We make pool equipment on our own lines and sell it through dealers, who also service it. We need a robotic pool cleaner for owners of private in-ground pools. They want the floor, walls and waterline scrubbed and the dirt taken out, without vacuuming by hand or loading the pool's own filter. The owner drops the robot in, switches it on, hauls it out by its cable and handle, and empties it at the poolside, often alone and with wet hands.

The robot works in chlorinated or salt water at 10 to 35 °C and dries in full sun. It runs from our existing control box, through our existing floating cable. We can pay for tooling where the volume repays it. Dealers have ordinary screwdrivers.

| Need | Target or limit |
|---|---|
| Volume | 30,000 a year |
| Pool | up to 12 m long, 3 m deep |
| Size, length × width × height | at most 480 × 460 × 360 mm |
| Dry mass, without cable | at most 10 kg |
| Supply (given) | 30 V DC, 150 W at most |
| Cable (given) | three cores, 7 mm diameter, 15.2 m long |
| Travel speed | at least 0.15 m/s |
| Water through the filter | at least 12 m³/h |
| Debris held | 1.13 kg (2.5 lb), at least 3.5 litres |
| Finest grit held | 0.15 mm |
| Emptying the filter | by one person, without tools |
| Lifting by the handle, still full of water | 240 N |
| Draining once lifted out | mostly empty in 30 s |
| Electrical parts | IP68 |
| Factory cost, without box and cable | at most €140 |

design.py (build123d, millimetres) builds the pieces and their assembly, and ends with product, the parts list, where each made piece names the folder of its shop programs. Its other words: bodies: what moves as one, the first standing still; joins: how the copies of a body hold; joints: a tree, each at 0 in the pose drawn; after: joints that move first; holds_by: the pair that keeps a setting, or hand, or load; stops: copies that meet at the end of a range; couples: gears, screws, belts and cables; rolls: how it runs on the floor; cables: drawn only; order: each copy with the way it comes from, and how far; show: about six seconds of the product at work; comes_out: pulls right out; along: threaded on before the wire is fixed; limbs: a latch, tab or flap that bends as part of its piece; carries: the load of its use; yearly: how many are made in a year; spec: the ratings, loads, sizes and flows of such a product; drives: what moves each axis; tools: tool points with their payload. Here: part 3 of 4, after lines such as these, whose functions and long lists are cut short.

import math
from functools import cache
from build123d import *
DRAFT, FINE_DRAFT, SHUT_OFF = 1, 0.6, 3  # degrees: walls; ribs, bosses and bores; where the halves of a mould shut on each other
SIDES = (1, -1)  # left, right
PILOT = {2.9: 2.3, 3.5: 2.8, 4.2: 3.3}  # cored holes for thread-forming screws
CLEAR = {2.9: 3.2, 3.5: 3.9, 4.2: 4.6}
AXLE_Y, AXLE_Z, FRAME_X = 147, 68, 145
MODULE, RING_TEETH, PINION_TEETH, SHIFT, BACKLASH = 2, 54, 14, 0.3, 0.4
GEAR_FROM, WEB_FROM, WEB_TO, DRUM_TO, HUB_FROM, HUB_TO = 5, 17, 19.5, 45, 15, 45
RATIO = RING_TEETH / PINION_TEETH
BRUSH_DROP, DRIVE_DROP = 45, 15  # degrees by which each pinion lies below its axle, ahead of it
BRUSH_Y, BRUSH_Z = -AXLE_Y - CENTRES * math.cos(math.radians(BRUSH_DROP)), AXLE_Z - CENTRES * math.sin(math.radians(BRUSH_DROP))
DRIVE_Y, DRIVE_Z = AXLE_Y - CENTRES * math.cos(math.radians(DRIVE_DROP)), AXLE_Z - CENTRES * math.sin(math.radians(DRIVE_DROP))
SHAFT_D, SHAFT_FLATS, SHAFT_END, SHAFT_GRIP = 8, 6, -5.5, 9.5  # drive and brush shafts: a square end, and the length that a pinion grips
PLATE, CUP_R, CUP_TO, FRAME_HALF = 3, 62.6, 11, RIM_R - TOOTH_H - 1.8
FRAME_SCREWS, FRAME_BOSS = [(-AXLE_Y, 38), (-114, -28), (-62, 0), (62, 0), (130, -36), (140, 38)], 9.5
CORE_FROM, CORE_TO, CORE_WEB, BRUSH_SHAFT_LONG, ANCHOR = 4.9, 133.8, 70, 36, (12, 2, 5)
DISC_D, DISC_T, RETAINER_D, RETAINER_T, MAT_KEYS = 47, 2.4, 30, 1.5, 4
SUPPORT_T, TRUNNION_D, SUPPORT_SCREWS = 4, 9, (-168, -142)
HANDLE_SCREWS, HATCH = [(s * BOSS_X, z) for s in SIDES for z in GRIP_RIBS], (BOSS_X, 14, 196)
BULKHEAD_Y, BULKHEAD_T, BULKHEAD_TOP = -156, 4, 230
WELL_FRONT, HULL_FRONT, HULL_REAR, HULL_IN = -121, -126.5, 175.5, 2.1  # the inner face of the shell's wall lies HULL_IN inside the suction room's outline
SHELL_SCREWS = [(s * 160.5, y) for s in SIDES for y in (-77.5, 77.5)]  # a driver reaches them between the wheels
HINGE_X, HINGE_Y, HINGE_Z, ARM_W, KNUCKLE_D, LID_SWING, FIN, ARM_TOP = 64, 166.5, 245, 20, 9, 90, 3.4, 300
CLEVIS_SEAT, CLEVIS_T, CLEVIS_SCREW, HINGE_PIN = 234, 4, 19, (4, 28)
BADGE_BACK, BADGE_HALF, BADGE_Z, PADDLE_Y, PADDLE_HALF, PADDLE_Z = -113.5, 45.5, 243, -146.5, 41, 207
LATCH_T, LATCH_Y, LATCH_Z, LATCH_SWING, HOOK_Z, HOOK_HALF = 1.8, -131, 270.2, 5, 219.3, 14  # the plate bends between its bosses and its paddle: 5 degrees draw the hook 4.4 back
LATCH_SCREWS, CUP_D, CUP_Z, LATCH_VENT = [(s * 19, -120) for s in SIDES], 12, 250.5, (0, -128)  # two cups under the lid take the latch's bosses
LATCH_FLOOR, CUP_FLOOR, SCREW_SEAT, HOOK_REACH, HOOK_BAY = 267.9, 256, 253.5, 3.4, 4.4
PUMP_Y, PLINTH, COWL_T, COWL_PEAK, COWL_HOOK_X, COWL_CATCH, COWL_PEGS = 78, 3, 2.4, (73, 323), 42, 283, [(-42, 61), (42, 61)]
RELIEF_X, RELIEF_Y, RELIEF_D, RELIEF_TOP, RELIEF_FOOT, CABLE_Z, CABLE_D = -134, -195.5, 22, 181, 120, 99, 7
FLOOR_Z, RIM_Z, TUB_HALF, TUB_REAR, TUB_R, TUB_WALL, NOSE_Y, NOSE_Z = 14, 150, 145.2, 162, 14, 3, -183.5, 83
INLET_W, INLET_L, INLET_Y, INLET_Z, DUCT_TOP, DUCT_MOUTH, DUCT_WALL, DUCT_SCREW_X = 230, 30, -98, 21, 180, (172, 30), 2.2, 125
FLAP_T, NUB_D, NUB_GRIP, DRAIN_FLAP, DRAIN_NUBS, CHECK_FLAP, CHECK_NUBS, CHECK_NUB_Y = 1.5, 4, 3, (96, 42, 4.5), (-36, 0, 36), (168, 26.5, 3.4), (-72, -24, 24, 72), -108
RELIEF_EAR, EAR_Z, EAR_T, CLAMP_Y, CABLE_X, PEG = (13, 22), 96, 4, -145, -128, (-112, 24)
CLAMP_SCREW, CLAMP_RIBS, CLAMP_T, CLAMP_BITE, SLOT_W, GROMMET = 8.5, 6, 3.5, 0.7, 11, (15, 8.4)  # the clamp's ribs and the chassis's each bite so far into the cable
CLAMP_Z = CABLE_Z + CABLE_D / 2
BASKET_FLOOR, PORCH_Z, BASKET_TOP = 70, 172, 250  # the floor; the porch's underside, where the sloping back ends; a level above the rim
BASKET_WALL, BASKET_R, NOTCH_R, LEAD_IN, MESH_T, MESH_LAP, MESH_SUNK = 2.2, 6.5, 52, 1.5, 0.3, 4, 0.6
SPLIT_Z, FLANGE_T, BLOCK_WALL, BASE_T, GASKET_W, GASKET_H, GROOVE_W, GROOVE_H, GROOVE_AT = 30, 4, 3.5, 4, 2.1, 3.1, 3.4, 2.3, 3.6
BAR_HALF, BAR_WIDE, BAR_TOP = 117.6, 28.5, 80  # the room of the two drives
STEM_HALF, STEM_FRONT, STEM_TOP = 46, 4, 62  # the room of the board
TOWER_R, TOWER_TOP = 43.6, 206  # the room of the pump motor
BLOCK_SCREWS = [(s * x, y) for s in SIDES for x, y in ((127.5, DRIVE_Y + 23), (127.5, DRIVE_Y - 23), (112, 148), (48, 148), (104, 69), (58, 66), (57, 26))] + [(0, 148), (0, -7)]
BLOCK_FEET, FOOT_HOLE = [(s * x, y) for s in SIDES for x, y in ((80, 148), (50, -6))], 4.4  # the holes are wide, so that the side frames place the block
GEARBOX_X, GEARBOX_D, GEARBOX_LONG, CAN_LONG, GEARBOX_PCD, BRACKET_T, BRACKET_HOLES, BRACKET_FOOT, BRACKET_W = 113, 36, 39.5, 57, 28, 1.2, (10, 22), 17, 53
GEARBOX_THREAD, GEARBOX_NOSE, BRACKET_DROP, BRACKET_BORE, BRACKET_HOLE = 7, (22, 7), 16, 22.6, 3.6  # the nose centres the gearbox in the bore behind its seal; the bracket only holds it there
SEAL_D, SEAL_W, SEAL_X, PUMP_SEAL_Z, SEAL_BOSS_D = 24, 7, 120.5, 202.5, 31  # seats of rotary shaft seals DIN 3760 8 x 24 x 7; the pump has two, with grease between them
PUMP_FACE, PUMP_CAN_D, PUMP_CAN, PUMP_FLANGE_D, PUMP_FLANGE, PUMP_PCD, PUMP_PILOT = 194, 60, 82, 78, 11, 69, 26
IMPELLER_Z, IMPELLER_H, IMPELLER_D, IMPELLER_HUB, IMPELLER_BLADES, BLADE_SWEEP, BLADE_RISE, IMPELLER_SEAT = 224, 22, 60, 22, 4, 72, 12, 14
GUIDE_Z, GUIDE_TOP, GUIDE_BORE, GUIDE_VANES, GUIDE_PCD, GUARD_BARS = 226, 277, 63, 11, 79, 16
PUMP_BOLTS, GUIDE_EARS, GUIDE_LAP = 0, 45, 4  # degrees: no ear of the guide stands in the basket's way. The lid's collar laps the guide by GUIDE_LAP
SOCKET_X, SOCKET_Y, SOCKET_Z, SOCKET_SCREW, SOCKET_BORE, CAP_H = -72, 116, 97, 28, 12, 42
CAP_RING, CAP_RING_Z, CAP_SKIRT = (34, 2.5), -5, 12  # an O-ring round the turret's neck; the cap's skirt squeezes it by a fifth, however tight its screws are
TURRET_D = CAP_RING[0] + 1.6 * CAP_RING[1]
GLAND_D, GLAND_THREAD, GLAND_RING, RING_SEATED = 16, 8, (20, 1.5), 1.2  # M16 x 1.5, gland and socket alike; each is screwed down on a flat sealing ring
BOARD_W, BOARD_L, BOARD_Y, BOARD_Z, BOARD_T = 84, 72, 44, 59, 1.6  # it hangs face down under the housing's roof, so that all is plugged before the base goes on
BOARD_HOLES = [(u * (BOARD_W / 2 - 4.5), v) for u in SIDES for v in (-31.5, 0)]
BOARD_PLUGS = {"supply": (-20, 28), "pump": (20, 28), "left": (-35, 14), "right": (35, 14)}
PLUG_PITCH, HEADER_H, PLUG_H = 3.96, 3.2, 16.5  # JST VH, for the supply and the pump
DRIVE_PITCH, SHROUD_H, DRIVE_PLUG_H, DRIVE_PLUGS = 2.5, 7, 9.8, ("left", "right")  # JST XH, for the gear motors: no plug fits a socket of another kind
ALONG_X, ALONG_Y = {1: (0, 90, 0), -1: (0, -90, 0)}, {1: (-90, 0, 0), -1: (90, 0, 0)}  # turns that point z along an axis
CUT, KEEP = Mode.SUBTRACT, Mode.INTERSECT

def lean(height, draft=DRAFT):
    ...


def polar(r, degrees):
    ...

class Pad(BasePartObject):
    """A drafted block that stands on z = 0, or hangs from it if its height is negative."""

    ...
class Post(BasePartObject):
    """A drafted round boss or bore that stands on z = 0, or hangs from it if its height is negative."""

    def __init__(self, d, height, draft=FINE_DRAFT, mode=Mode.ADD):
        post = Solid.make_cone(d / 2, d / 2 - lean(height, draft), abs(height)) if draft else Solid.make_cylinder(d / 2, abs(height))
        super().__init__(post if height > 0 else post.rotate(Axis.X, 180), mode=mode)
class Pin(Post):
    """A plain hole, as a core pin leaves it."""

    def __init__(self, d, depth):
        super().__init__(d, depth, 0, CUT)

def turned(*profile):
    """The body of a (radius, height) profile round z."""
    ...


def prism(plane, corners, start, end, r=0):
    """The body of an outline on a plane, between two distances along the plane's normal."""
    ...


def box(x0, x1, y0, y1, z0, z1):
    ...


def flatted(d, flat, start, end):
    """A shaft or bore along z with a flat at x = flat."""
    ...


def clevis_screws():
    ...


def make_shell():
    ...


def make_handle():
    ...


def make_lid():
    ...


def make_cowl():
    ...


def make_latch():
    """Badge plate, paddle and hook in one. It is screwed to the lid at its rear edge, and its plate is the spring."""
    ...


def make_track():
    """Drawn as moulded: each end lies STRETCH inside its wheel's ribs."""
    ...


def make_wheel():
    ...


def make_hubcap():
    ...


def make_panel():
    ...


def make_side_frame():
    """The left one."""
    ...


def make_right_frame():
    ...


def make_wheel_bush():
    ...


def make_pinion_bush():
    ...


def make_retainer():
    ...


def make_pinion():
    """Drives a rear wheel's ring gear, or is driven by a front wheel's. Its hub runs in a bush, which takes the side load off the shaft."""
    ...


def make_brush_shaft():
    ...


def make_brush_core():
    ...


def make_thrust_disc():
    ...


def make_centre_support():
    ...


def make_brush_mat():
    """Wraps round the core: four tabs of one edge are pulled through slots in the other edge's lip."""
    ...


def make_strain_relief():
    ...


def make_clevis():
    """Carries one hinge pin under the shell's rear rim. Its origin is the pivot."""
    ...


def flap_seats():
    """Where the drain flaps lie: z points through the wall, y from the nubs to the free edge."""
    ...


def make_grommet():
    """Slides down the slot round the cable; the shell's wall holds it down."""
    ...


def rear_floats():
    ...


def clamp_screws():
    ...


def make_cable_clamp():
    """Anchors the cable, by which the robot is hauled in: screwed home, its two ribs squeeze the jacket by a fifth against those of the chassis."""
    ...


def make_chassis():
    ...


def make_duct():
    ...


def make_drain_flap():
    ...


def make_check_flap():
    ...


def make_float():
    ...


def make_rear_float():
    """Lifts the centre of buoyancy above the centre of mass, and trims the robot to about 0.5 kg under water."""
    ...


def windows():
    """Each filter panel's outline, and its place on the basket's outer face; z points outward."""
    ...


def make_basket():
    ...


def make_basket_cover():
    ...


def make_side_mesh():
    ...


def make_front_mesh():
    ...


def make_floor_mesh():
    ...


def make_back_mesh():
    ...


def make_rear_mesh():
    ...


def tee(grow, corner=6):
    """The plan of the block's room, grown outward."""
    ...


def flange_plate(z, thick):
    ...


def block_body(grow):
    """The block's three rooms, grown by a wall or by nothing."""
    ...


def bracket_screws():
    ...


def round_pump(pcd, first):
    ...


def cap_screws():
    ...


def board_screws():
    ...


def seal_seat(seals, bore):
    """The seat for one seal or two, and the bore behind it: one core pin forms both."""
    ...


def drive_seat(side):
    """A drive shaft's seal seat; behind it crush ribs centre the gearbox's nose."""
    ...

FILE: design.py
def make_motor_housing():
    roof, top, neck = BAR_TOP + BLOCK_WALL, TOWER_TOP + BLOCK_WALL, SOCKET_Z + CAP_RING_Z - 0.7 * CAP_RING[1]
    seals_top, rail = PUMP_SEAL_Z + 2 * SEAL_W + 0.5, PUMP_Y - NOTCH_R + 0.6
    with BuildPart() as housing:
        add(block_body(BLOCK_WALL))
        add(flange_plate(SPLIT_Z, FLANGE_T))
        with Locations((SOCKET_X, SOCKET_Y)):  # the socket's turret
            add(turned((0, BAR_TOP), (TURRET_D / 2 - 0.05, BAR_TOP), (TURRET_D / 2 - 0.15, neck), (CAP_RING[0] / 2, neck), (CAP_RING[0] / 2 - 0.08, SOCKET_Z - 0.8), (CAP_RING[0] / 2 - 0.6, SOCKET_Z), (0, SOCKET_Z)))
        for s in SIDES:
            with Locations(Location((s * BAR_HALF, DRIVE_Y, DRIVE_Z), ALONG_X[s])):
                Post(SEAL_BOSS_D, SEAL_X + SEAL_W + 0.5 - BAR_HALF)
        with Locations((0, PUMP_Y, top)):
            Post(SEAL_BOSS_D, seals_top - top)
            with PolarLocations(GUIDE_BORE / 2 + 2.5, GUARD_BARS, 180 / GUARD_BARS):  # bars that keep fingers out of the pump's intake
                Pad(4, 2.4, GUIDE_Z - 0.3 - top)
        with BuildPart():  # a rail that leads the basket down on to the duct, and keeps it upright on its way out
            with Locations((0, rail + 6, STEM_TOP + 1)):
                Pad(4.2, 14.4, top - STEM_TOP - 1, draft=0.52)
            add(prism(Plane.YZ, [(rail, PORCH_Z - 2), (rail + 8, top), (rail, top + 1), (rail - 3, top)], -3, 3), mode=CUT)
        for places, foot, head in ((round_pump(GUIDE_PCD, GUIDE_EARS), top, GUIDE_Z), (bracket_screws(), roof - 2, BAR_TOP + 13), (cap_screws(), roof, SOCKET_Z), (board_screws(), STEM_TOP + 1, BASKET_FLOOR)):
            with Locations(*[(x, y, foot) for x, y in places]):
                Post(8, head - foot)
        add(block_body(0), mode=CUT)
        with Locations((SOCKET_X, SOCKET_Y)):
            add(turned((0, BAR_TOP), (TURRET_D / 2 - 3, BAR_TOP), (TURRET_D / 2 - 3.2, neck - 4), (CAP_RING[0] / 2 - 3, neck - 2), (CAP_RING[0] / 2 - 3.2, SOCKET_Z - 3), (GLAND_D / 2 + 0.1, SOCKET_Z - 3),
                       (GLAND_D / 2 + 0.1, SOCKET_Z), (0, SOCKET_Z)), mode=CUT)
        with Locations(*[(x, y, STEM_TOP) for x, y in board_screws()]):
            Post(6.4, BOARD_Z - STEM_TOP)
        with Locations(*[(x, y, TOWER_TOP) for x, y in round_pump(PUMP_PCD, PUMP_BOLTS)]):
            Post(8, PUMP_FACE - TOWER_TOP)
        with Locations((0, PUMP_Y, TOWER_TOP)):
            Post(PUMP_PILOT + 5.4, PUMP_FACE - TOWER_TOP)
        with Locations((0, PUMP_Y, PUMP_FACE)):
            Pin(PUMP_PILOT + 0.1, PUMP_SEAL_Z - 3 - PUMP_FACE)
        with Locations((0, PUMP_Y, PUMP_SEAL_Z)):
            add(seal_seat(2, 10), mode=CUT)
        add([drive_seat(s) for s in SIDES], mode=CUT)
        for places, size, mouth, depth in ((round_pump(GUIDE_PCD, GUIDE_EARS), 3.5, GUIDE_Z, -14), (round_pump(PUMP_PCD, PUMP_BOLTS), 3.5, PUMP_FACE, 12), (bracket_screws(), 2.9, BAR_TOP, 10), (cap_screws(), 3.5, SOCKET_Z, -12),
                                           (board_screws(), 2.9, BOARD_Z, 8.6)):
            with Locations(*[(x, y, mouth) for x, y in places]):
                Pin(PILOT[size], depth)
        for places, d in ((BLOCK_SCREWS, CLEAR[3.5]), (BLOCK_FEET, FOOT_HOLE)):
            with Locations(*[(x, y, SPLIT_Z) for x, y in places]):
                Pin(d, FLANGE_T)
    return housing.part


def seal_line(width):
    """The band along which the gasket runs, under the housing's wall."""
    with BuildSketch() as band:
        add(tee(GROOVE_AT + width / 2))
        add(tee(GROOVE_AT - width / 2), mode=CUT)
    return band.sketch


def tee_rib(grow, width, z, height):
    """A drafted rib that runs round the block's room."""
    less = lean(height, FINE_DRAFT)
    with BuildPart() as rib:
        for way, mode in ((1, Mode.ADD), (-1, CUT)):
            loft([Location((0, 0, z + up)) * tee(grow + way * (width / 2 - off)) for up, off in ((0, 0), (height, less))], ruled=True, mode=mode)
    return rib.part


def make_motor_base():
    under_z = SPLIT_Z - BASE_T
    with BuildPart() as base:
        add(flange_plate(under_z, BASE_T))
        with Locations(*[(x, y, under_z) for x, y in BLOCK_SCREWS]):
            Post(8, -8.4)
        with Locations((0, 0, under_z)):
            with Locations((0, DRIVE_Y)):
                Pad(2 * BAR_HALF + 7, 2.6, -7)
            with Locations(*[(x, DRIVE_Y) for x in (-104, -70, 70, 104)]):
                Pad(2.6, 2 * BAR_WIDE + 7, -7)
            with Locations(*[(x, (STEM_FRONT + DRIVE_Y + BAR_WIDE) / 2) for x in (-30, 0, 30)]):
                Pad(2.6, DRIVE_Y + BAR_WIDE - STEM_FRONT + 7, -7)
        add(tee_rib(GROOVE_AT, GROOVE_W + 3.4, under_z, -1.6))  # the floor follows the groove, and a rim under it carries the gasket's push to the screws
        add(tee_rib(GROOVE_AT, 2.8, under_z, -8.2))
        with Locations((0, 0, SPLIT_Z)):  # lips that enter the housing
            with Locations((0, STEM_FRONT + 1.4), (0, DRIVE_Y + BAR_WIDE - 1.4)):
                Pad(STEM_HALF + 24, 2.4, 2.5, draft=8)
            with Locations(*[(s * (BAR_HALF - 1.4), DRIVE_Y) for s in SIDES]):
                Pad(2.4, 40, 2.5, draft=8)
        with Locations(*[(s * 34, DRIVE_Y, SPLIT_Z) for s in SIDES]):  # saddles under the motors' tails
            Pad(3, 26, 14)
        with Locations(Location((-50, DRIVE_Y, DRIVE_Z), ALONG_X[1])):
            Pin(GEARBOX_D + 0.2, 100)
        extrude(seal_line(GROOVE_W).moved(Location((0, 0, SPLIT_Z))), amount=GROOVE_H, dir=(0, 0, -1), mode=CUT)
        with Locations(*[(x, y, SPLIT_Z) for x, y in BLOCK_SCREWS]):
            Pin(PILOT[3.5], -10.4)
        with Locations(*[(x, y, SPLIT_Z) for x, y in BLOCK_FEET]):
            Pin(FOOT_HOLE, -BASE_T)
    return base.part


def make_block_gasket():
    """Drawn as moulded; the housing presses it 0.8 down."""
    with BuildPart() as gasket:
        extrude(seal_line(GASKET_W), amount=GASKET_H, dir=(0, 0, 1))
    return gasket.part


def make_motor_bracket():
    """Its origin is the middle of the gearbox's face; y points up."""
    top, t = BAR_TOP - DRIVE_Z, BRACKET_T
    with BuildPart() as bracket:
        with BuildSketch(Plane.YZ):
            Polygon((-BRACKET_DROP, 0), (top - t, 0), (top - t, -BRACKET_FOOT), (top, -BRACKET_FOOT), (top, t), (-BRACKET_DROP, t), align=None)
        extrude(amount=BRACKET_W / 2, both=True)
        for y, z, r in ((top - t, 0, t), (top, t, 2 * t)):
            fillet([e for e in bracket.edges().filter_by(Axis.X) if abs(e.center().Y - y) + abs(e.center().Z - z) < 0.01], r)
        Pin(BRACKET_BORE, t)
        with PolarLocations(GEARBOX_PCD / 2, 4, 45):
            Pin(3.2, t)
        with Locations(*[Location((v * BRACKET_HOLES[1], top, -BRACKET_HOLES[0]), ALONG_Y[-1]) for v in SIDES]):
            Pin(BRACKET_HOLE, t)
    return bracket.part


def blade(above, below, past=0.0, tip=IMPELLER_D / 2, draft=0):
    """One twisted blade, or a body between two heights from its middle. The impeller turns counter-clockwise, seen from above."""
    sections, root, spread = [], IMPELLER_HUB / 2 - 1, lean(below, draft)
    for k in range(7):
        angle = -past + (BLADE_SWEEP + 2 * past) * k / 6
        z = (IMPELLER_H + BLADE_RISE) / 2 - BLADE_RISE * angle / BLADE_SWEEP
        aside = spread * (k - 3) / 3
        corners = [(root, aside, z - below), (tip + spread, aside, z - below), (tip, 0, z + above), (root, 0, z + above)]
        sections.append(Wire.make_polygon(corners).rotate(Axis.Z, angle))
    return Solid.make_loft(sections)


def make_impeller():
    r = IMPELLER_HUB / 2
    with BuildPart() as relief:  # under each blade the hub's draft runs the other way
        add(blade(0, IMPELLER_H, 0, r + 2, SHUT_OFF))
        add(turned((0, -30), (r - 0.9, -30), (r - 0.3, IMPELLER_H), (0, IMPELLER_H)), mode=CUT)
    with BuildPart() as impeller:
        add(turned((0, IMPELLER_SEAT), (5.3, IMPELLER_SEAT), (5.4, IMPELLER_H - 2.4), (r - 2.6, IMPELLER_H - 2.4), (r - 2.3, 0), (r, 0), (r - 0.25, IMPELLER_H - 1), (r - 1.2, IMPELLER_H), (0, IMPELLER_H)))
        with PolarLocations(0, IMPELLER_BLADES):
            add(relief.part, mode=CUT)
            add(blade(1.3, 1.3))
        add(flatted(6.06, 2.03, IMPELLER_SEAT, IMPELLER_H), mode=CUT)
    return impeller.part


def make_flow_guide():
    high, r, outer = GUIDE_TOP - GUIDE_Z, GUIDE_BORE / 2, GUIDE_BORE / 2 + 2.5
    with BuildPart() as guide:
        add(turned((0, 0), (outer, 0), (outer - lean(high, FINE_DRAFT), high - GUIDE_LAP - 0.5), (r + 0.7, high), (0, high)))  # its tapered top finds the lid's collar
        with BuildSketch():
            with PolarLocations(GUIDE_PCD / 2 - 3, 4, GUIDE_EARS):
                SlotCenterToCenter(6, 9)
        extrude(amount=3)
        add(turned((0, 0), (r + 0.9, 0), (r, 2), (r - lean(high, FINE_DRAFT), high), (0, high)), mode=CUT)
        with Locations((0, 0, high)):  # vanes that take the swirl out of the jet, and keep fingers out
            Post(IMPELLER_HUB, -27)
            with PolarLocations((r + IMPELLER_HUB / 2) / 2 - 0.3, GUIDE_VANES):
                Pad(r - IMPELLER_HUB / 2 + 1.4, 2.5, -27)
        with Locations((0, 0, high - 27)):
            Post(IMPELLER_HUB - 4.6, 24.6, mode=CUT)
        with PolarLocations(GUIDE_PCD / 2, 4, GUIDE_EARS):
            Pin(CLEAR[3.5], 3)
    return guide.part


def make_cable_cap():
    """Its skirt slides over the turret and its O-ring, and takes any side load; its ears lie on z = 0."""
    neck, bore, roof, step = CAP_RING[0] / 2 + 0.1, TURRET_D / 2, CAP_H - GLAND_THREAD, CAP_RING_Z + 0.7 * CAP_RING[1]
    with BuildPart() as cap:
        with BuildSketch():
            SlotCenterToCenter(2 * SOCKET_SCREW, 10)
        extrude(amount=3)
        add(turned((0, -CAP_SKIRT), (bore + 2.6, -CAP_SKIRT), (bore + 2.75, 0), (bore + 2.7, 3), (neck + 0.6, 3), (neck, roof + 1), (neck - 2, roof + 3), (GLAND_D / 2 + 4, roof + 3), (GLAND_D / 2 + 3.9, CAP_H), (0, CAP_H)))
        add(turned((0, -CAP_SKIRT), (bore + 0.9, -CAP_SKIRT), (bore + 0.06, 2.5 - CAP_SKIRT), (bore, step), (neck + 0.05, step), (neck, 0.4), (neck - 2.4, 2), (neck - 3, roof), (0, roof)), mode=CUT)
        with Locations((0, 0, CAP_H)):
            Pin(GLAND_D, -GLAND_THREAD)
        with GridLocations(2 * SOCKET_SCREW, 0, 2, 1):
            Pin(CLEAR[3.5], 3)
    return cap.part


def make_board():
    with BuildPart() as board:
        with BuildSketch():
            Rectangle(BOARD_W, BOARD_L)
            with Locations(*BOARD_HOLES):
                Circle(CLEAR[2.9] / 2, mode=CUT)
            for name, place in BOARD_PLUGS.items():
                with Locations(place):
                    with GridLocations(DRIVE_PITCH if name in DRIVE_PLUGS else PLUG_PITCH, 0, 3 if name == "supply" else 2, 1):
                        Circle(0.5 if name in DRIVE_PLUGS else 0.85, mode=CUT)
        extrude(amount=BOARD_T)
    return board.part


# ---- Bought parts ----

def make_gear_motor():
    """A 36 mm planetary gear motor with two leads; its face lies on z = 0."""
    r, end, (nose, long) = GEARBOX_D / 2, -GEARBOX_LONG - CAN_LONG, GEARBOX_NOSE
    with BuildPart() as motor:
        add(turned((0, long), (nose / 2 - 0.5, long), (nose / 2, long - 0.5), (nose / 2, 0), (r - 0.4, 0), (r, -0.4), (r, 0.4 - GEARBOX_LONG), (r - 0.5, -GEARBOX_LONG), (r - 0.1, -0.4 - GEARBOX_LONG), (r - 0.1, end + 1),
                   (r - 1.1, end), (5.7, end), (5.7, end - 2), (0, end - 2)))
        with Locations((11.8, 0, end), (-11.8, 0, end)):
            Post(3.6, -2, 0)
        with PolarLocations(GEARBOX_PCD / 2, 4, 45):
            Pin(3, -GEARBOX_THREAD)
        with Locations((0, 0, long)):
            Pin(SHAFT_D + 0.2, -10 - long)
    return motor.part


def make_gear_motor_shaft():
    tip = FRAME_X + SHAFT_END - GEARBOX_X
    with BuildPart() as shaft:
        add(turned((0, -10), (SHAFT_D / 2, -10), (SHAFT_D / 2, tip - 0.5), (SHAFT_D / 2 - 0.5, tip), (0, tip)))
        with PolarLocations(0, 4):
            add(box(SHAFT_FLATS / 2, 5, -5, 5, tip - SHAFT_GRIP - 0.5, tip), mode=CUT)
        with Locations((0, 0, tip)):
            Pin(4, -11)
    return shaft.part


def make_pump_motor():
    """A flanged permanent-magnet motor; its face lies on z = 0. Its fan blows the block's air over the water-cooled walls."""
    r, end = PUMP_CAN_D / 2, -PUMP_FLANGE - PUMP_CAN
    with BuildPart() as motor:
        add(turned((0, 2.5), (PUMP_PILOT / 2, 2.5), (PUMP_PILOT / 2, 0), (PUMP_FLANGE_D / 2, 0), (PUMP_FLANGE_D / 2, -PUMP_FLANGE), (r, -PUMP_FLANGE), (r, end + 3), (r - 3, end), (13.5, end), (13.5, end - 9), (12, end - 10), (0, end - 10)))
        with Locations((0, 21, end - 3), (0, -21, end - 3)):
            Box(4.8, 0.8, 6)
        with Locations((0, 0, -PUMP_FLANGE - 8), (0, 0, end + 12)):  # the fan's slots
            with PolarLocations(r, 8, 22.5):
                Box(4, 12, 5, mode=CUT)
        with PolarLocations(PUMP_PCD / 2, 4, PUMP_BOLTS):
            Pin(CLEAR[3.5], -PUMP_FLANGE)
        with Locations((0, 0, 3)):
            Pin(SHAFT_D + 0.2, -33)
    return motor.part


def make_pump_shaft():
    shoulder, tip = IMPELLER_Z + IMPELLER_SEAT - PUMP_FACE, IMPELLER_Z + IMPELLER_H - 0.3 - PUMP_FACE
    with BuildPart() as shaft:
        add(turned((0, -30), (SHAFT_D / 2, -30), (SHAFT_D / 2, shoulder - 0.4), (SHAFT_D / 2 - 0.4, shoulder), (0, shoulder)))
        add(flatted(6, 2, shoulder, tip))
        with Locations((0, 0, tip)):
            Pin(3, -10)
    return shaft.part


def make_shaft_seal():
    """The dry side lies on z = 0. The sprung lip faces the water, and grease fills the room between it and the second lip."""
    r, h, w = SHAFT_D / 2, (SEAL_D - SHAFT_D) / 2, SEAL_W
    case = [(0.93, 0), (1, 0.1), (1, 0.9), (0.93, 1), (0.76, 1), (0.72, 0.95), (0.72, 0.28)]
    lips = [(0.3, 0.28), (0.25, 0.42), (0.3, 0.56), (0.41, 0.66), (0.3, 0.76), (0.36, 0.8), (0.36, 0.88), (0.3, 0.95), (0.23, 0.95), (0, 0.72), (0.17, 0.3), (0, 0.08), (0.05, 0.02), (0.2, 0.1), (0.24, 0)]
    return turned(*[(r + a * h, b * w) for a, b in case], *[(r + a * w, b * w) for a, b in lips])


def make_socket():
    """A potted panel socket that keeps the block tight with its plug out; its flange lies on z = 0."""
    with BuildPart() as socket:
        add(turned((0, -10), (GLAND_D / 2 - 0.6, -10), (GLAND_D / 2, -9.4), (GLAND_D / 2, 0), (GLAND_RING[0] / 2, 0), (GLAND_RING[0] / 2, 3), (SOCKET_BORE / 2 + 1.5, 3), (SOCKET_BORE / 2 + 1.5, 11),
                   (SOCKET_BORE / 2 + 0.4, 11), (SOCKET_BORE / 2, 10.4), (SOCKET_BORE / 2, 3), (0, 3)))
        add(box(-1, 1, SOCKET_BORE / 2 - 0.8, SOCKET_BORE / 2 + 0.5, 3, 10))  # key
        with Locations((0, 0, 3)):
            with PolarLocations(3, 3, 30):
                Post(2, 6, 0)
    return socket.part


def make_socket_nut():
    with BuildPart() as nut:
        with BuildSketch():
            RegularPolygon(9.5, 6, major_radius=False)
            Circle(GLAND_D / 2, mode=CUT)
        extrude(amount=4)
    return nut.part


def make_plug():
    r = SOCKET_BORE / 2
    with BuildPart() as plug:
        add(turned((0, 3), (r - 0.4, 3), (r, 3.4), (r, 11), (r + 1.5, 11), (r + 1.5, 20), (r - 1, 24), (0, 24)))
        add(box(-1.1, 1.1, r - 1, r + 1, 3, 10.2), mode=CUT)
        with Locations((0, 0, 3)):
            with PolarLocations(3, 3, 30):
                Pin(2, 7)
    return plug.part


def make_header(poles):
    """A JST VH header on z = 0: its locking wall keys the plug."""
    half = poles * PLUG_PITCH / 2
    with BuildPart() as header:
        add(box(-half, half, -4.8, 2, 0, HEADER_H))
        add(prism(Plane.YZ, [(2, 0), (3.7, 0), (3.7, 7), (4.3, 7), (3.5, 9.4), (2.6, 9.4), (2.6, HEADER_H), (2, HEADER_H)], 1 - half, half - 1))
        with Locations((0, 0, -3.7)):
            with GridLocations(PLUG_PITCH, 0, poles, 1):
                Pad(1.14, 1.14, 14.6, draft=0)
    return header.part


def make_lead_plug(poles):
    """A JST VH plug, as it sits on its header."""
    half = poles * PLUG_PITCH / 2
    with BuildPart() as plug:
        add(box(-half, half, -4.4, 2.4, HEADER_H, PLUG_H))
        add(prism(Plane.YZ, [(2.4, 11), (4.5, 11), (4.5, 6.95), (3.8, 6.95), (4.6, 5), (5.5, 5), (5.5, PLUG_H), (4.5, PLUG_H), (4.5, 12), (2.4, 12)], -2.5, 2.5))  # latch
        with Locations((0, 0, HEADER_H)):
            with GridLocations(PLUG_PITCH, 0, poles, 1):
                Pad(1.2, 1.2, 9, draft=0, mode=CUT)
    return plug.part


def make_drive_header():
    """A two-pole JST XH header on z = 0: a shroud with a window for the plug's catch."""
    with BuildPart() as header:
        add(box(-3.7, 3.7, -3.4, 2.35, 0, SHROUD_H))
        add(box(-2.95, 2.95, -2.6, 1.6, 2, SHROUD_H), mode=CUT)
        add(box(-1.6, 1.6, 1.6, 2.35, 2.6, 4.6), mode=CUT)
        with Locations((0, 0, -3.4)):
            with GridLocations(DRIVE_PITCH, 0, 2, 1):
                Pad(0.64, 0.64, 9.8, draft=0)
    return header.part


def make_drive_plug():
    """A two-pole JST XH plug, as it sits in its header."""
    with BuildPart() as plug:
        add(box(-2.9, 2.9, -2.55, 1.55, 2, DRIVE_PLUG_H))
        add(box(-3.65, 3.65, -3.3, 1.55, DRIVE_PLUG_H - 1, DRIVE_PLUG_H))
        add(prism(Plane.YZ, [(1.55, 3), (2.05, 4.2), (2.05, 4.55), (1.55, 4.55)], -1.5, 1.5))  # catch
        with Locations((0, 0, 2)):
            with GridLocations(DRIVE_PITCH, 0, 2, 1):
                Pad(0.7, 0.7, 5, draft=0, mode=CUT)
    return plug.part


def make_gland():
    with BuildPart() as gland:
        add(turned((0, -GLAND_THREAD), (GLAND_D / 2, -GLAND_THREAD), (GLAND_D / 2, 0), (GLAND_RING[0] / 2, 0), (GLAND_RING[0] / 2, 1), (7.6, 1), (7.6, 5.5), (9.5, 5.5), (9.5, 20), (7.6, 25), (0, 25)))
        for z, high in ((1, 3), (7, 12)):
            with BuildSketch(Plane.XY.offset(z)):
                RegularPolygon(9.6, 6, major_radius=False)
            extrude(amount=high)
        with Locations((0, 0, 25)):
            Pin(CABLE_D, -25 - GLAND_THREAD)
    return gland.part


def make_gland_ring():
    """Drawn as sold; it is screwed down to RING_SEATED."""
    return turned((GLAND_D / 2, 0), (GLAND_RING[0] / 2, 0), (GLAND_RING[0] / 2, GLAND_RING[1]), (GLAND_D / 2, GLAND_RING[1]))


def make_cap_gasket():
    with BuildPart() as o_ring:
        Torus(sum(CAP_RING) / 2, CAP_RING[1] / 2)
    return o_ring.part


def screw(d, long, head, high, point=0.0):
    """A pan-head screw with a cross recess; the face under its head lies on z = 0."""
    with BuildPart() as part:
        add(turned((0, -long), (0.1 * d if point else d / 2 - 0.3, -long), (d / 2, (point or 0.3) - long), (d / 2, 0), (head / 2, 0), (head / 2, 0.55 * high), (0.33 * head, high), (0, high)))
        for turn in (0, 90):
            add(prism(Plane.XZ.rotated((0, 0, turn)), [(-0.26 * head, high), (0.26 * head, high), (0.08 * head, 0.3 * high), (-0.08 * head, 0.3 * high)], -0.11 * d, 0.11 * d), mode=CUT)
    return part.part


def tapping(d, long):
    return screw(d, long, {2.9: 5.5, 3.5: 6.6, 4.2: 8}[d], 0.83 * d, 0.8 * d)


def grooved_pin(d, long):
    """Drawn without the ridges beside its grooves, which stand 0.1 proud and bite into the hole."""
    return turned((0, 0), (d / 2 - 0.3, 0), (d / 2, 0.6), (d / 2, long - 0.6), (d / 2 - 0.3, long), (0, long))


def make_washer():
    return turned((1.6, 0), (4.5, 0), (4.5, 0.8), (1.6, 0.8))


# ---- Places ----

def flank(side, y=0.0, z=AXLE_Z, out=0.0, turn=0.0, x=FRAME_X):
    """A place on one side whose z points outward and whose y points up."""
    return Plane((side * (x + out), y, z), x_dir=(0, side, 0), z_dir=(side, 0, 0)).location * Rot(0, 0, turn)


def in_mesh(side, drop):
    """The turn at which a pinion's teeth lie in its ring gear's gaps."""
    toward = 180 + drop if side > 0 else -drop
    return toward * (1 - RATIO)


def drive_axis(side, out=0.0):
    return flank(side, DRIVE_Y, DRIVE_Z, out, in_mesh(side, DRIVE_DROP))


def brush_axis(side, out=0.0):
    return flank(side, BRUSH_Y, BRUSH_Z, out, in_mesh(side, BRUSH_DROP) - 2 * (side < 0) * 360 / PINION_TEETH)


def from_above(x, y, z):
    return Location((x, y, z))


def from_below(x, y, z):
    return Location((x, y, z), (180, 0, 0))


def on_board(name):
    """The place of a header; all but the supply's are turned round."""
    return BOARD * Location((*BOARD_PLUGS[name], BOARD_T), (0, 0, 180 * (name != "supply")))


def mesh_places(name):
    """A panel lies on the floor of its rebate; it is turned over for the other hand."""
    return [place * (Location((0, 0, -MESH_SUNK)) if hand > 0 else Location((0, 0, MESH_T - MESH_SUNK), (0, 180, 0))) for _, hand, place in windows()[name]]


WHEELS = [(s, y) for y in (AXLE_Y, -AXLE_Y) for s in SIDES]  # left rear, right rear, left front, right front
PINIONS = [(place, s) for place in (drive_axis, brush_axis) for s in SIDES]
PUMP, MOTORS = Location((0, PUMP_Y, PUMP_FACE)), [flank(s, DRIVE_Y, DRIVE_Z, x=GEARBOX_X) for s in SIDES]
BOARD = Location((0, BOARD_Y, BOARD_Z), (0, 180, 0))

if __name__ == "__main__":
    wheel, hubcap, track, panel, wheel_bush, pinion_bush, retainer, pinion = make_wheel(), make_hubcap(), make_track(), make_panel(), make_wheel_bush(), make_pinion_bush(), make_retainer(), make_pinion()
    brush_shaft, brush_core, brush_mat, thrust_disc = make_brush_shaft(), make_brush_core(), make_brush_mat(), make_thrust_disc()
    clevis, drain_flap, trim_float = make_clevis(), make_drain_flap(), make_float()
    side_mesh, front_mesh, back_mesh, rear_mesh = make_side_mesh(), make_front_mesh(), make_back_mesh(), make_rear_mesh()
    gear_motor, gear_motor_shaft, motor_bracket, shaft_seal = make_gear_motor(), make_gear_motor_shaft(), make_motor_bracket(), make_shaft_seal()
    small, medium, long, large, frame_screw, board_screw = tapping(3.5, 13), tapping(3.5, 16), tapping(3.5, 22), tapping(4.2, 16), tapping(4.2, 13), tapping(2.9, 9.5)
    gland_ring, motor_header, motor_plug = make_gland_ring(), make_drive_header(), make_drive_plug()
    m3, m4, hinge_pin, rear_float = screw(3, 6, 5.6, 2.4), screw(4, 12, 8, 3.1), grooved_pin(*HINGE_PIN), make_rear_float()
    on_turret, on_cap, seated = Location((SOCKET_X, SOCKET_Y, SOCKET_Z)), Location((SOCKET_X, SOCKET_Y, SOCKET_Z + CAP_H)), Location((0, 0, RING_SEATED))
    assembly = Compound(children=[
        Location() * make_chassis(),  # Chassis-1
        Location() * make_shell(),  # Shell-1
        Location() * make_handle(),  # Handle-1
        Location() * make_lid(),  # Lid-1
        Location() * make_cowl(),  # Outlet cowl-1
        Location() * make_latch(),  # Latch-1
        *[Location((s * HINGE_X, HINGE_Y, HINGE_Z)) * clevis for s in SIDES],  # Hinge clevis
        *[flank(1, HINGE_Y, HINGE_Z, x=s * HINGE_X - HINGE_PIN[1] / 2) * hinge_pin for s in SIDES],  # Hinge pin
        flank(1) * make_side_frame(),  # Left frame-1
        flank(-1) * make_right_frame(),  # Right frame-1
        *[flank(s) * panel for s in SIDES],  # Side panel
        *[flank(s) * track for s in SIDES],  # Track
        *[flank(s, y) * wheel for s, y in WHEELS],  # Wheel
        *[flank(s, y) * wheel_bush for s, y in WHEELS],  # Wheel bush
        *[flank(s, y) * hubcap for s, y in WHEELS],  # Hubcap
        *[flank(s, y, out=HUB_TO + 0.3) * retainer for s, y in WHEELS],  # Wheel retainer
        *[place(s) * pinion for place, s in PINIONS],  # Pinion
        *[flank(s, y, z) * pinion_bush for y, z in ((DRIVE_Y, DRIVE_Z), (BRUSH_Y, BRUSH_Z)) for s in SIDES],  # Pinion bush
        *[brush_axis(s, SHAFT_END - BRUSH_SHAFT_LONG) * brush_shaft for s in SIDES],  # Brush shaft
        *[brush_axis(s, -FRAME_X) * brush_core for s in SIDES],  # Brush core
        *[brush_axis(s, -FRAME_X) * Rot(0, 0, 360 / MAT_KEYS) * brush_mat for s in SIDES],  # Brush mat
        *[brush_axis(s, SUPPORT_T / 2 + 0.25 - FRAME_X) * thrust_disc for s in SIDES],  # Thrust disc
        flank(1, BRUSH_Y, BRUSH_Z, x=0) * make_centre_support(),  # Centre support-1
        Location((RELIEF_X, RELIEF_Y, 0)) * make_strain_relief(),  # Strain relief-1
        Location((CABLE_X, CLAMP_Y, CLAMP_Z)) * make_cable_clamp(),  # Cable clamp-1
        Location() * make_grommet(),  # Cable grommet-1
        Location() * make_duct(),  # Inlet duct-1
        Location((0, CHECK_NUB_Y, DUCT_TOP), (0, 180, 0)) * make_check_flap(),  # Check flap-1
        *[seat * drain_flap for seat in flap_seats()],  # Drain flap
        *[Plane((s * (TUB_HALF + 0.1), 0, RIM_Z), x_dir=(s, 0, 0), z_dir=(0, -s, 0)).location * trim_float for s in SIDES],  # Float
        *[place * rear_float for place in rear_floats()],  # Rear float
        Location() * make_basket(),  # Basket-1
        Location() * make_basket_cover(),  # Basket cover-1
        *[place * side_mesh for place in mesh_places("side")],  # Side mesh
        *[place * front_mesh for place in mesh_places("front")],  # Front mesh
        mesh_places("floor")[0] * make_floor_mesh(),  # Floor mesh-1
        *[place * back_mesh for place in mesh_places("back")],  # Back mesh
        *[place * rear_mesh for place in mesh_places("rear")],  # Rear mesh
        Location() * make_motor_housing(),  # Motor housing-1
        Location() * make_motor_base(),  # Motor base-1
        Location((0, 0, SPLIT_Z - GROOVE_H)) * make_block_gasket(),  # Block gasket-1
        *[place * gear_motor for place in MOTORS],  # Gear motor
        *[drive_axis(s, GEARBOX_X - FRAME_X) * gear_motor_shaft for s in SIDES],  # Gear motor shaft
        *[place * motor_bracket for place in MOTORS],  # Motor bracket
        PUMP * make_pump_motor(),  # Pump motor-1
        PUMP * make_pump_shaft(),  # Pump motor shaft-1
        *[place * shaft_seal for place in (*[flank(s, DRIVE_Y, DRIVE_Z, x=SEAL_X) for s in SIDES], *[Location((0, PUMP_Y, PUMP_SEAL_Z + k * SEAL_W)) for k in range(2)])],  # Shaft seal
        Location((0, PUMP_Y, IMPELLER_Z)) * make_impeller(),  # Impeller-1
        Location((0, PUMP_Y, IMPELLER_Z + IMPELLER_H)) * make_washer(),  # Impeller washer-1
        Location((0, PUMP_Y, IMPELLER_Z + IMPELLER_H + 0.8)) * screw(3, 8, 5.6, 2.4),  # Impeller screw-1
        Location((0, PUMP_Y, GUIDE_Z)) * make_flow_guide(),  # Flow guide-1
        BOARD * make_board(),  # Control board-1
        on_board("supply") * make_header(3),  # Supply header-1
        on_board("supply") * make_lead_plug(3),  # Supply plug-1
        on_board("pump") * make_header(2),  # Pump header-1
        on_board("pump") * make_lead_plug(2),  # Pump plug-1
        *[on_board(name) * motor_header for name in DRIVE_PLUGS],  # Motor header
        *[on_board(name) * motor_plug for name in DRIVE_PLUGS],  # Motor plug
        on_turret * seated * make_socket(),  # Cable socket-1
        from_below(SOCKET_X, SOCKET_Y, SOCKET_Z - 3) * make_socket_nut(),  # Socket nut-1
        on_turret * seated * make_plug(),  # Cable plug-1
        on_turret * Location((0, 0, CAP_RING_Z)) * make_cap_gasket(),  # Cap gasket-1
        on_turret * make_cable_cap(),  # Cable cap-1
        on_cap * seated * make_gland(),  # Cable gland-1
        *[place * gland_ring for place in (on_cap, on_turret)],  # Gland ring
        *[place * Location((*polar(GEARBOX_PCD / 2, 45 + 90 * k), BRACKET_T)) * m3 for place in MOTORS for k in range(4)],  # Gearbox screw
        *[from_below(x, y, BAR_TOP - BRACKET_T) * board_screw for x, y in bracket_screws()],  # Bracket screw
        *[from_below(x, y, PUMP_FACE - PUMP_FLANGE) * long for x, y in round_pump(PUMP_PCD, PUMP_BOLTS)],  # Pump screw
        *[from_below(x, y, BOARD_Z - BOARD_T) * board_screw for x, y in board_screws()],  # Board screw
        *[from_above(x, y, SPLIT_Z + FLANGE_T) * small for x, y in BLOCK_SCREWS],  # Flange screw

        *[from_above(x, y, GUIDE_Z + 3) * medium for x, y in round_pump(GUIDE_PCD, GUIDE_EARS)],  # Guide screw
        *[from_above(x, y, SOCKET_Z + 3) * small for x, y in cap_screws()],  # Cap screw
        *[from_above(x, y, SPLIT_Z + FLANGE_T) * medium for x, y in BLOCK_FEET],  # Block screw
        *[from_below(s * DUCT_SCREW_X, INLET_Y, INLET_Z - TUB_WALL) * small for s in SIDES],  # Duct screw
        *[from_above(0, y, NOSE_Z + TUB_WALL) * medium for y in SUPPORT_SCREWS],  # Support screw
        from_above(RELIEF_X + RELIEF_EAR[0], RELIEF_Y + RELIEF_EAR[1], EAR_Z + EAR_T) * small,  # Relief screw-1
        *[from_above(x, y, CLAMP_Z + CLAMP_T) * medium for x, y in clamp_screws()],  # Clamp screw
        *[Location((x, BULKHEAD_Y + BULKHEAD_T / 2 - lean(BULKHEAD_TOP - z, 0.52) + 0.04, z), ALONG_Y[1]) * large for x, z in HANDLE_SCREWS],  # Handle screw
        *[from_below(x, y, SCREW_SEAT) * small for x, y in LATCH_SCREWS],  # Latch screw
        *[from_below(x, y, CLEVIS_SEAT - CLEVIS_T) * medium for x, y in clevis_screws()],  # Clevis screw
        *[from_below(x, y, RIM_Z - 3) * large for x, y in SHELL_SCREWS],  # Shell screw
        *[flank(s, u, AXLE_Z + v, FRAME_BOSS + PLATE) * frame_screw for s in SIDES for u, v in FRAME_SCREWS],  # Frame screw
        *[place(s, SHAFT_END + 3) * m4 for place, s in PINIONS],  # Pinion screw
        *[flank(s, y, out=HUB_TO + 0.3 + RETAINER_T) * large for s, y in WHEELS],  # Wheel screw
    ])


# ---- The product ----

BLUE, ORANGE, BLACK, WHITE, STAINLESS = "#2b86d6 plastic", "#f9a02b plastic", "#1b1b1c plastic", "#ecebe4 plastic", "stainless steel"
UP, DOWN, FORWARD, BACK, ACROSS = [0, 0, 1], [0, 0, -1], [0, -1, 0], [0, 1, 0], [1, 0, 0]
NAMES = {1: "left", -1: "right"}
GEAR_MOTOR = "planetary gear motor 36 mm, 24 V, 110 rpm, 1.5 N m, 1 A, with leads, ordered with a 22 x 7 nose and an 8 x 26.5 stainless shaft, hard-chromed under the seal, squared and tapped M4"
PUMP_MOTOR = "brushed DC pump motor 60 mm, 24 V 80 W, 2800 rpm, 0.22 N m, 3.4 A, class F, with internal fan and 110 C thermal cut-out, stainless shaft, hard-chromed under the seals"
CONNECTOR = "keyed round 3-pole connector, 30 V 10 A, IP68"


def made(folder, material, finish, **more):
    return {"folder": folder, "material": material, "finish": finish, **more}


def stainless(name):
    return {"bought": name, "material": "stainless steel 316", "finish": STAINLESS}


def tapped(d, pitch, x, y, start, end):
    return {"male": False, "d": d, "pitch": pitch, "from": [x, y, start], "to": [x, y, end]}


def copies(name, last, first=1):
    return [f"{name}-{k}" for k in range(first, last + 1)]


def put(names, way=None, travel=0, **more):
    return {"put": [names] if isinstance(names, str) else names, **({"from": way, "travel": travel} if way else {}), **more}


def group(name, *steps):
    return {"group": name, "steps": list(steps)}


def gear_motor_steps(k, side):
    return [group(f"{NAMES[side]} motor", put([f"Gear motor-{k}", f"Gear motor shaft-{k}"]), put(f"Motor bracket-{k}", [side, 0, 0], 45), put(copies("Gearbox screw", 4 * k, 4 * k - 3), [side, 0, 0], 30)),
            put(f"@{NAMES[side]} motor", path=[[-23.5 * side, 0, 0], [0, 0, -70]]), put(copies("Bracket screw", 2 * k, 2 * k - 1), DOWN, 60)]


def side_steps(k, side):
    """Brush, frame, gears and wheels of one side; k counts its rear wheel, k + 2 its front wheel."""
    out, name, both = [side, 0, 0], NAMES[side], lambda piece: [f"{piece}-{k}", f"{piece}-{k + 2}"]
    wheels = [step for n in (k, k + 2) for step in (group(f"wheel {n}", put(f"Wheel-{n}"), put(f"Wheel bush-{n}", [-side, 0, 0], 45)), put(f"@wheel {n}", out, 60))]
    return [put(f"Thrust disc-{k}", out, 210),
            group(f"{name} brush", put(f"Brush shaft-{k}"), put(f"Brush core-{k}", [-side, 0, 0], 40), put(f"Brush mat-{k}", out, 140)), put(f"@{name} brush", out, 200),
            group(f"{name} frame", put(f"{name.title()} frame-1"), put(both("Pinion bush"), out, 60)), put(f"@{name} frame", out, 70), put(copies("Frame screw", len(FRAME_SCREWS) * k, len(FRAME_SCREWS) * (k - 1) + 1), out, 50),
            put(both("Pinion"), out, 70), put(both("Pinion screw"), out, 70), *wheels, put(both("Wheel retainer"), out, 30), put(both("Wheel screw"), out, 40)]


def track_steps(k, side):
    """Track, hubcaps and panel: with these off, the shell can be unscrewed."""
    out = [side, 0, 0]
    return [put(f"Track-{k}", out, 60), put([f"Hubcap-{k}", f"Hubcap-{k + 2}"], out, 30), put(f"Side panel-{k}", out, 70)]


def lead(*points, d=1.8, finish="red plastic"):
    return {"d": d, "finish": finish, "through": [["body", list(at), list(way)] for at, way in points]}


def plug_mouth(name, step):
    """Where a lead leaves its plug, so many pitches from the middle."""
    u, v = BOARD_PLUGS[name]
    pitch, high = (DRIVE_PITCH, DRIVE_PLUG_H) if name in DRIVE_PLUGS else (PLUG_PITCH, PLUG_H)
    return step * pitch - u, BOARD_Y + v, BOARD_Z - BOARD_T - high


def motor_leads():
    """Each leaves its plug downward, and passes behind the board's rear edge; none comes near the gasket."""
    leads, low, behind = [], SPLIT_Z + 5, BOARD_Y + BOARD_L / 2 + 4
    for pole, finish in ((1, "red plastic"), (-1, "black plastic")):
        x, y, z = plug_mouth("pump", pole / 2)
        leads.append(lead(((x, y, z), DOWN), ((x, y + 6, low), BACK), ((x, behind, z + 1), UP), ((x, behind, 72), UP), ((0, PUMP_Y + 21 * pole, PUMP_FACE - PUMP_FLANGE - PUMP_CAN - 6), UP), finish=finish))
        for side in SIDES:
            x, y, z = plug_mouth(NAMES[side], pole / 2)
            end, lane = (side * (GEARBOX_X - GEARBOX_LONG - CAN_LONG - 2), DRIVE_Y + 11.8 * pole, DRIVE_Z), side * (5 - 1.5 * pole)
            leads.append(lead(((x, y, z), DOWN), ((x - side * 6, y + 2 * pole, low + pole), (-side, 0, 0)), ((lane, y + 20, low + 2), BACK), ((lane, end[1] - 8, DRIVE_Z - 6), (0, 1, 1)), (end, (side, 0, 0)), d=1.4, finish=finish))
    for pole, finish in ((1, "orange plastic"), (0, "yellow plastic"), (-1, "black plastic")):
        (x, y, z), (u, v) = plug_mouth("supply", pole), polar(3, 30 - 120 * pole)
        leads.append(lead(((x, y, z), DOWN), ((x, y + 6, low), BACK), ((x, behind, z + 1), UP), ((x - 8, behind + 2, 74), (-1, 0.3, 1)), ((-20, 100 + 2.2 * pole, 78.4), (-1, 0.4, 0)),
                          ((-52, SOCKET_Y + 2.2 * pole, 77.6), (-1, 0, 0)), ((SOCKET_X + u, SOCKET_Y + v, SOCKET_Z + RING_SEATED - 10), UP), finish=finish))
    return leads


def supply_cable():
    """Through strain relief, clamp and grommet, round the peg, to the plug. The 15.2 m that float between the relief's mouth and the control box are left out."""
    r, (px, py), over = 22, PEG, SOCKET_Z + CAP_H + 28
    loop = [((px - r * math.cos(a), py + r * math.sin(a), 44 - 4 * k), (math.sin(a), math.cos(a), -0.1)) for k in range(5) for a in [k * math.pi / 2]]
    return lead(((RELIEF_X, RELIEF_Y, RELIEF_TOP - 6), DOWN), ((RELIEF_X, RELIEF_Y, RELIEF_FOOT), DOWN), ((RELIEF_X, RELIEF_Y + RELIEF_FOOT - CABLE_Z, CABLE_Z), BACK), ((CABLE_X, CLAMP_Y - 7, CABLE_Z), BACK),
                ((CABLE_X, HULL_FRONT + 8, CABLE_Z), BACK), ((-133, -40, 60), (0, 1, -0.45)), *loop, ((-134, 50, 38), (0, 1, 1)), ((-134, 72, 78), (0, 0.5, 1)), ((-130, 100, 125), (0.15, 0.6, 1)), ((SOCKET_X - 48, SOCKET_Y + 2, over), UP),
                ((SOCKET_X - 24, SOCKET_Y + 2, over + 24), ACROSS), ((SOCKET_X, SOCKET_Y, over), DOWN), ((SOCKET_X, SOCKET_Y, SOCKET_Z + RING_SEATED + 24), DOWN), d=CABLE_D, finish="grey rubber")


WHEEL_RPM = 110 / RATIO
MESHES = ["Floor mesh-1", *[name for wall in ("Front", "Side", "Back", "Rear") for name in copies(f"{wall} mesh", 2)]]
product = {
    "name": "Tracked robotic pool cleaner",
    "yearly": 30000,
    "pieces": {
        "Chassis": made("chassis", "PP-GF30", BLACK),
        "Shell": made("shell", "ASA", BLUE),
        "Handle": made("handle", "ASA", ORANGE),
        "Lid": made("lid", "ASA", BLUE),
        "Outlet cowl": made("cowl", "ASA", ORANGE),
        "Latch": made("latch", "ASA", "#d2d2d4 plastic"),
        "Hinge clevis": made("clevis", "PP-GF30", BLACK),
        "Left frame": made("side_frame", "PP-GF30", "#2a2a2c plastic"),
        "Right frame": made("right_frame", "PP-GF30", "#2a2a2c plastic"),
        "Side panel": made("panel", "ASA", "#b4b4b6 plastic"),
        "Track": made("track", "TPU", "black rubber"),
        "Wheel": made("wheel", "acetal (POM)", BLACK),
        "Wheel bush": made("wheel_bush", "acetal (POM)", WHITE),
        "Hubcap": made("hubcap", "PP", BLACK),
        "Wheel retainer": made("retainer", "stainless steel 316", STAINLESS),
        "Pinion": made("pinion", "acetal (POM)", WHITE),
        "Pinion bush": made("pinion_bush", "HDPE", BLACK),
        "Brush shaft": made("brush_shaft", "stainless steel 316", STAINLESS, threads=[tapped(4, 0.7, 0, 0, BRUSH_SHAFT_LONG, BRUSH_SHAFT_LONG - 11)]),
        "Brush core": made("brush_core", "PP", BLACK),
        "Brush mat": made("brush_mat", "TPE", "#c9c9cd plastic"),
        "Thrust disc": made("thrust_disc", "HDPE", BLACK),
        "Centre support": made("centre_support", "acetal (POM)", BLACK),
        "Strain relief": made("strain_relief", "TPU", "black rubber"),
        "Cable clamp": made("cable_clamp", "PP-GF30", BLACK),
        "Cable grommet": made("grommet", "TPE", "black rubber"),
        "Inlet duct": made("duct", "PP", BLUE),
        "Check flap": made("check_flap", "rubber EPDM", "black rubber"),
        "Drain flap": made("drain_flap", "rubber EPDM", "black rubber"),
        "Float": made("float", "foam", "white foam"),
        "Rear float": made("rear_float", "foam", "#303032 foam"),
        "Basket": made("basket", "PP", BLACK),
        "Basket cover": made("basket_cover", "PP", BLACK),
        "Side mesh": made("side_mesh", "PP", WHITE),
        "Front mesh": made("front_mesh", "PP", WHITE),
        "Floor mesh": made("floor_mesh", "PP", WHITE),
        "Back mesh": made("back_mesh", "PP", WHITE),
        "Rear mesh": made("rear_mesh", "PP", WHITE),
        "Motor housing": made("motor_housing", "PP-GF30", BLACK),
        "Motor base": made("motor_base", "PP-GF30", BLACK),
        "Block gasket": made("block_gasket", "rubber EPDM", "black rubber"),
        "Motor bracket": made("motor_bracket", "galvanised steel DX51D", "zinc steel"),
        "Impeller": made("impeller", "PP-GF30", WHITE),
        "Flow guide": made("flow_guide", "PP", BLACK),
        "Control board": made("board", "FR4", "green"),
        "Cable cap": made("cable_cap", "PP-GF30", BLACK, threads=[tapped(GLAND_D, 1.5, 0, 0, CAP_H, CAP_H - GLAND_THREAD)]),
        "Gear motor": {"bought": GEAR_MOTOR, "material": "steel and zinc", "finish": "steel", "grams": 397, "threads": [tapped(3, 0.5, *polar(GEARBOX_PCD / 2, 45 + 90 * k), 0, -GEARBOX_THREAD) for k in range(4)]},
        "Gear motor shaft": {**stainless(GEAR_MOTOR), "grams": 12, "threads": [tapped(4, 0.7, 0, 0, FRAME_X + SHAFT_END - GEARBOX_X, FRAME_X + SHAFT_END - GEARBOX_X - 11)]},
        "Pump motor": {"bought": PUMP_MOTOR, "material": "zinc steel", "finish": "grey zinc steel", "grams": 1050},
        "Pump motor shaft": {**stainless(PUMP_MOTOR), "grams": 28, "threads": [tapped(3, 0.5, 0, 0, IMPELLER_Z + IMPELLER_H - 0.3 - PUMP_FACE, IMPELLER_Z + IMPELLER_H - 10.3 - PUMP_FACE)]},
        "Shaft seal": {"bought": "twin-lip rotary shaft seal 8 x 24 x 7, FKM, stainless spring, greased, for water to 0.5 bar at 3000 rpm", "material": "rubber FKM", "finish": "black rubber", "grams": 6},
        "Cable socket": {"bought": "potted panel socket M16 of a " + CONNECTOR, "material": "PA6", "finish": BLACK, "grams": 8, "threads": [{**tapped(GLAND_D, 1.5, 0, 0, 0, -10), "male": True}]},
        "Socket nut": {"bought": "nylon locknut M16 x 1.5", "material": "PA6", "finish": BLACK, "grams": 1, "threads": [tapped(GLAND_D, 1.5, 0, 0, 0, 4)]},
        "Cable plug": {"bought": "cable plug of a " + CONNECTOR, "material": "PA6", "finish": BLACK, "grams": 6},
        **{f"{name} header": {"bought": f"JST VH header B{poles}P-VH, 10 A", "material": "PA6", "finish": WHITE, "grams": 0.4 * poles} for name, poles in (("Supply", 3), ("Pump", 2))},
        **{f"{name} plug": {"bought": f"JST VH plug VHR-{poles}N with crimp contacts, 10 A", "material": "PA6", "finish": WHITE, "grams": 0.5 * poles} for name, poles in (("Supply", 3), ("Pump", 2))},
        "Motor header": {"bought": "JST XH header B2B-XH-A, 3 A", "material": "PA6", "finish": WHITE, "grams": 0.3},
        "Motor plug": {"bought": "JST XH plug XHP-2 with crimp contacts, 3 A", "material": "PA6", "finish": WHITE, "grams": 0.3},
        "Cable gland": {"bought": "black nylon IP68 gland with a 20 mm collar, M16 x 1.5, for cable of 5 to 8 mm", "material": "PA6", "finish": BLACK, "grams": 6, "threads": [{**tapped(GLAND_D, 1.5, 0, 0, 0, -GLAND_THREAD), "male": True}]},
        "Gland ring": {"bought": "flat sealing ring for M16 glands, 16 x 20 x 1.5, EPDM", "material": "rubber EPDM", "finish": "black rubber", "grams": 0.2},
        "Cap gasket": {"bought": "ORING 34x2.5", "material": "rubber EPDM", "finish": "black rubber"},
        "Hinge pin": {**stainless("centre-grooved pin ISO 8742 4 x 28, stainless"), "grams": 2.8},
        "Impeller washer": {**stainless("large washer ISO7093 M3, 9 x 0.8, A4"), "grams": 0.4},
        "Pinion screw": stainless("ISO7045 M4x12 with locking patch"),
        "Gearbox screw": stainless("ISO7045 M3x6 with locking patch"),
        "Impeller screw": stainless("ISO7045 M3x8 with locking patch"),
        **{name: stainless("TAPPING 2.9x9.5") for name in ("Board screw", "Bracket screw")},
        **{name: stainless("TAPPING 3.5x13") for name in ("Flange screw", "Cap screw", "Duct screw", "Relief screw", "Latch screw")},
        **{name: stainless("TAPPING 3.5x16") for name in ("Guide screw", "Block screw", "Support screw", "Clevis screw", "Clamp screw")},
        "Pump screw": stainless("TAPPING 3.5x22"),
        "Frame screw": stainless("TAPPING 4.2x13"),
        **{name: stainless("TAPPING 4.2x16") for name in ("Handle screw", "Shell screw", "Wheel screw")},
    },
    "bodies": {
        "body": ["Chassis-1"],
        **{f"{NAMES[s]} {end} wheel": [f"Wheel-{n}", f"Wheel bush-{n}", f"Hubcap-{n}"] for k, s in enumerate(SIDES, 1) for end, n in (("rear", k), ("front", k + 2))},
        **{f"{NAMES[s]} pinion": [f"Pinion-{k}", f"Pinion screw-{k}", f"Gear motor shaft-{k}"] for k, s in enumerate(SIDES, 1)},
        **{f"{NAMES[s]} brush": [f"Brush core-{k}", f"Brush mat-{k}", f"Brush shaft-{k}", f"Pinion-{k + 2}", f"Pinion screw-{k + 2}"] for k, s in enumerate(SIDES, 1)},
        "impeller": ["Impeller-1", "Pump motor shaft-1", "Impeller washer-1", "Impeller screw-1"],
        "lid": ["Lid-1", "Outlet cowl-1", "Latch-1", *copies("Latch screw", 2), *copies("Hinge pin", 2)],
        "basket": ["Basket-1", "Basket cover-1", *MESHES],
    },
    "joins": [
        ["Outlet cowl-1", "Lid-1", "snap"], ["Basket cover-1", "Basket-1", "snap"], ["Check flap-1", "Inlet duct-1", "snap"],
        *[join for name, count in (("Supply", 1), ("Pump", 1), ("Motor", 2)) for k in range(1, count + 1) for join in ([f"{name} header-{k}", "Control board-1", "solder"], [f"{name} plug-{k}", f"{name} header-{k}", "snap"])],
        ["Side panel-1", "Left frame-1", "snap"], ["Side panel-2", "Right frame-1", "snap"],
        ["Cable plug-1", "Cable socket-1", "press"],  # the plug is held by its sprung contacts, and comes out by hand
        *[[name, "Chassis-1", "snap"] for name in copies("Drain flap", 3)],
        *[[name, "Chassis-1", "press"] for name in copies("Rear float", 2)],
        *[[name, "Motor housing-1", "press"] for name in copies("Shaft seal", 4)],  # their rubber jackets are 0.25 over the seat, and are drawn as they sit
        *[[name, "Basket-1", "weld"] for name in MESHES],
        *[join for k in (1, 2) for join in ([f"Hinge pin-{k}", "Lid-1", "press"], [f"Brush core-{k}", f"Brush shaft-{k}", "overmould"])],
        *[[f"Brush mat-{k}", f"Brush core-{k}", "press"] for k in (1, 2)],  # its tabs draw the soft mat tight round the core and its four keys
        *[[f"{a}-{n}", f"Wheel-{n}", how] for n in range(1, 5) for a, how in (("Wheel bush", "press"), ("Hubcap", "snap"))],
        *[[f"Pinion bush-{n}", f"{NAMES[s].title()} frame-1", "press"] for n, (_, s) in enumerate(PINIONS, 1)],
    ],
    "joints": [
        *[{"name": f"{NAMES[s]} {name}", "type": "hinge", "on": "body", "moves": f"{NAMES[s]} {moves}", "at": [s * x, y, z], "axis": ACROSS} for s in SIDES for name, moves, x, y, z in (
            ("track", "rear wheel", FRAME_X + 23, AXLE_Y, AXLE_Z), ("idler", "front wheel", FRAME_X + 23, -AXLE_Y, AXLE_Z), ("motor", "pinion", FRAME_X, DRIVE_Y, DRIVE_Z), ("brush", "brush", FRAME_X, BRUSH_Y, BRUSH_Z))],
        {"name": "pump", "type": "hinge", "on": "body", "moves": "impeller", "at": [0, PUMP_Y, PUMP_FACE], "axis": UP},
        {"name": "lid", "type": "hinge", "on": "body", "moves": "lid", "at": [0, HINGE_Y, HINGE_Z], "axis": [-1, 0, 0], "range": [0, LID_SWING], "after": {"latch": LATCH_SWING}, "holds_by": "hand"},
        {"name": "basket", "type": "slide", "on": "body", "moves": "basket", "at": [0, 0, BASKET_TOP], "axis": UP, "range": [0, 210], "after": {"latch": LATCH_SWING, "lid": LID_SWING}, "comes_out": True, "holds_by": "hand"},
    ],
    "limbs": [{"name": "latch", "of": "Latch-1", "box": [[-50, -175, PADDLE_Z - 2], [50, LATCH_Y, LATCH_Z + 5]], "at": [0, LATCH_Y, LATCH_Z], "axis": [-1, 0, 0], "range": [0, LATCH_SWING]}],
    "stops": [{"joint": "lid", "at": LID_SWING, "between": ["Lid-1", "Shell-1"]}, {"joint": "basket", "at": 0, "between": ["Basket-1", "Chassis-1"]}],
    "couples": [couple for k, s in enumerate(SIDES, 1) for name in [NAMES[s]] for couple in (
        {"follows": f"{name} motor", "drive": f"{name} track", "ratio": RATIO, "between": [f"Pinion-{k}", f"Wheel-{k}"]},
        {"follows": f"{name} idler", "drive": f"{name} track", "between": [f"Wheel-{k + 2}", f"Wheel-{k}"], "belt": f"Track-{k}"},
        {"follows": f"{name} brush", "drive": f"{name} idler", "ratio": RATIO, "between": [f"Pinion-{k + 2}", f"Wheel-{k + 2}"]})],
    "drives": [
        # 1.5 N m through the ring gear at 85 %; the bridges limit each motor to 1.2 A, which spares the pinions
        *[{"joint": f"{NAMES[s]} track", "by": [f"Gear motor-{k}", f"Gear motor shaft-{k}"], "rated": 4.9, "peak": 5.9, "speed": round(6 * WHEEL_RPM), "brake": False} for k, s in enumerate(SIDES, 1)],
        {"joint": "pump", "by": ["Pump motor-1", "Pump motor shaft-1"], "rated": 0.22, "peak": 0.4, "speed": 6 * 2800, "brake": False},
    ],
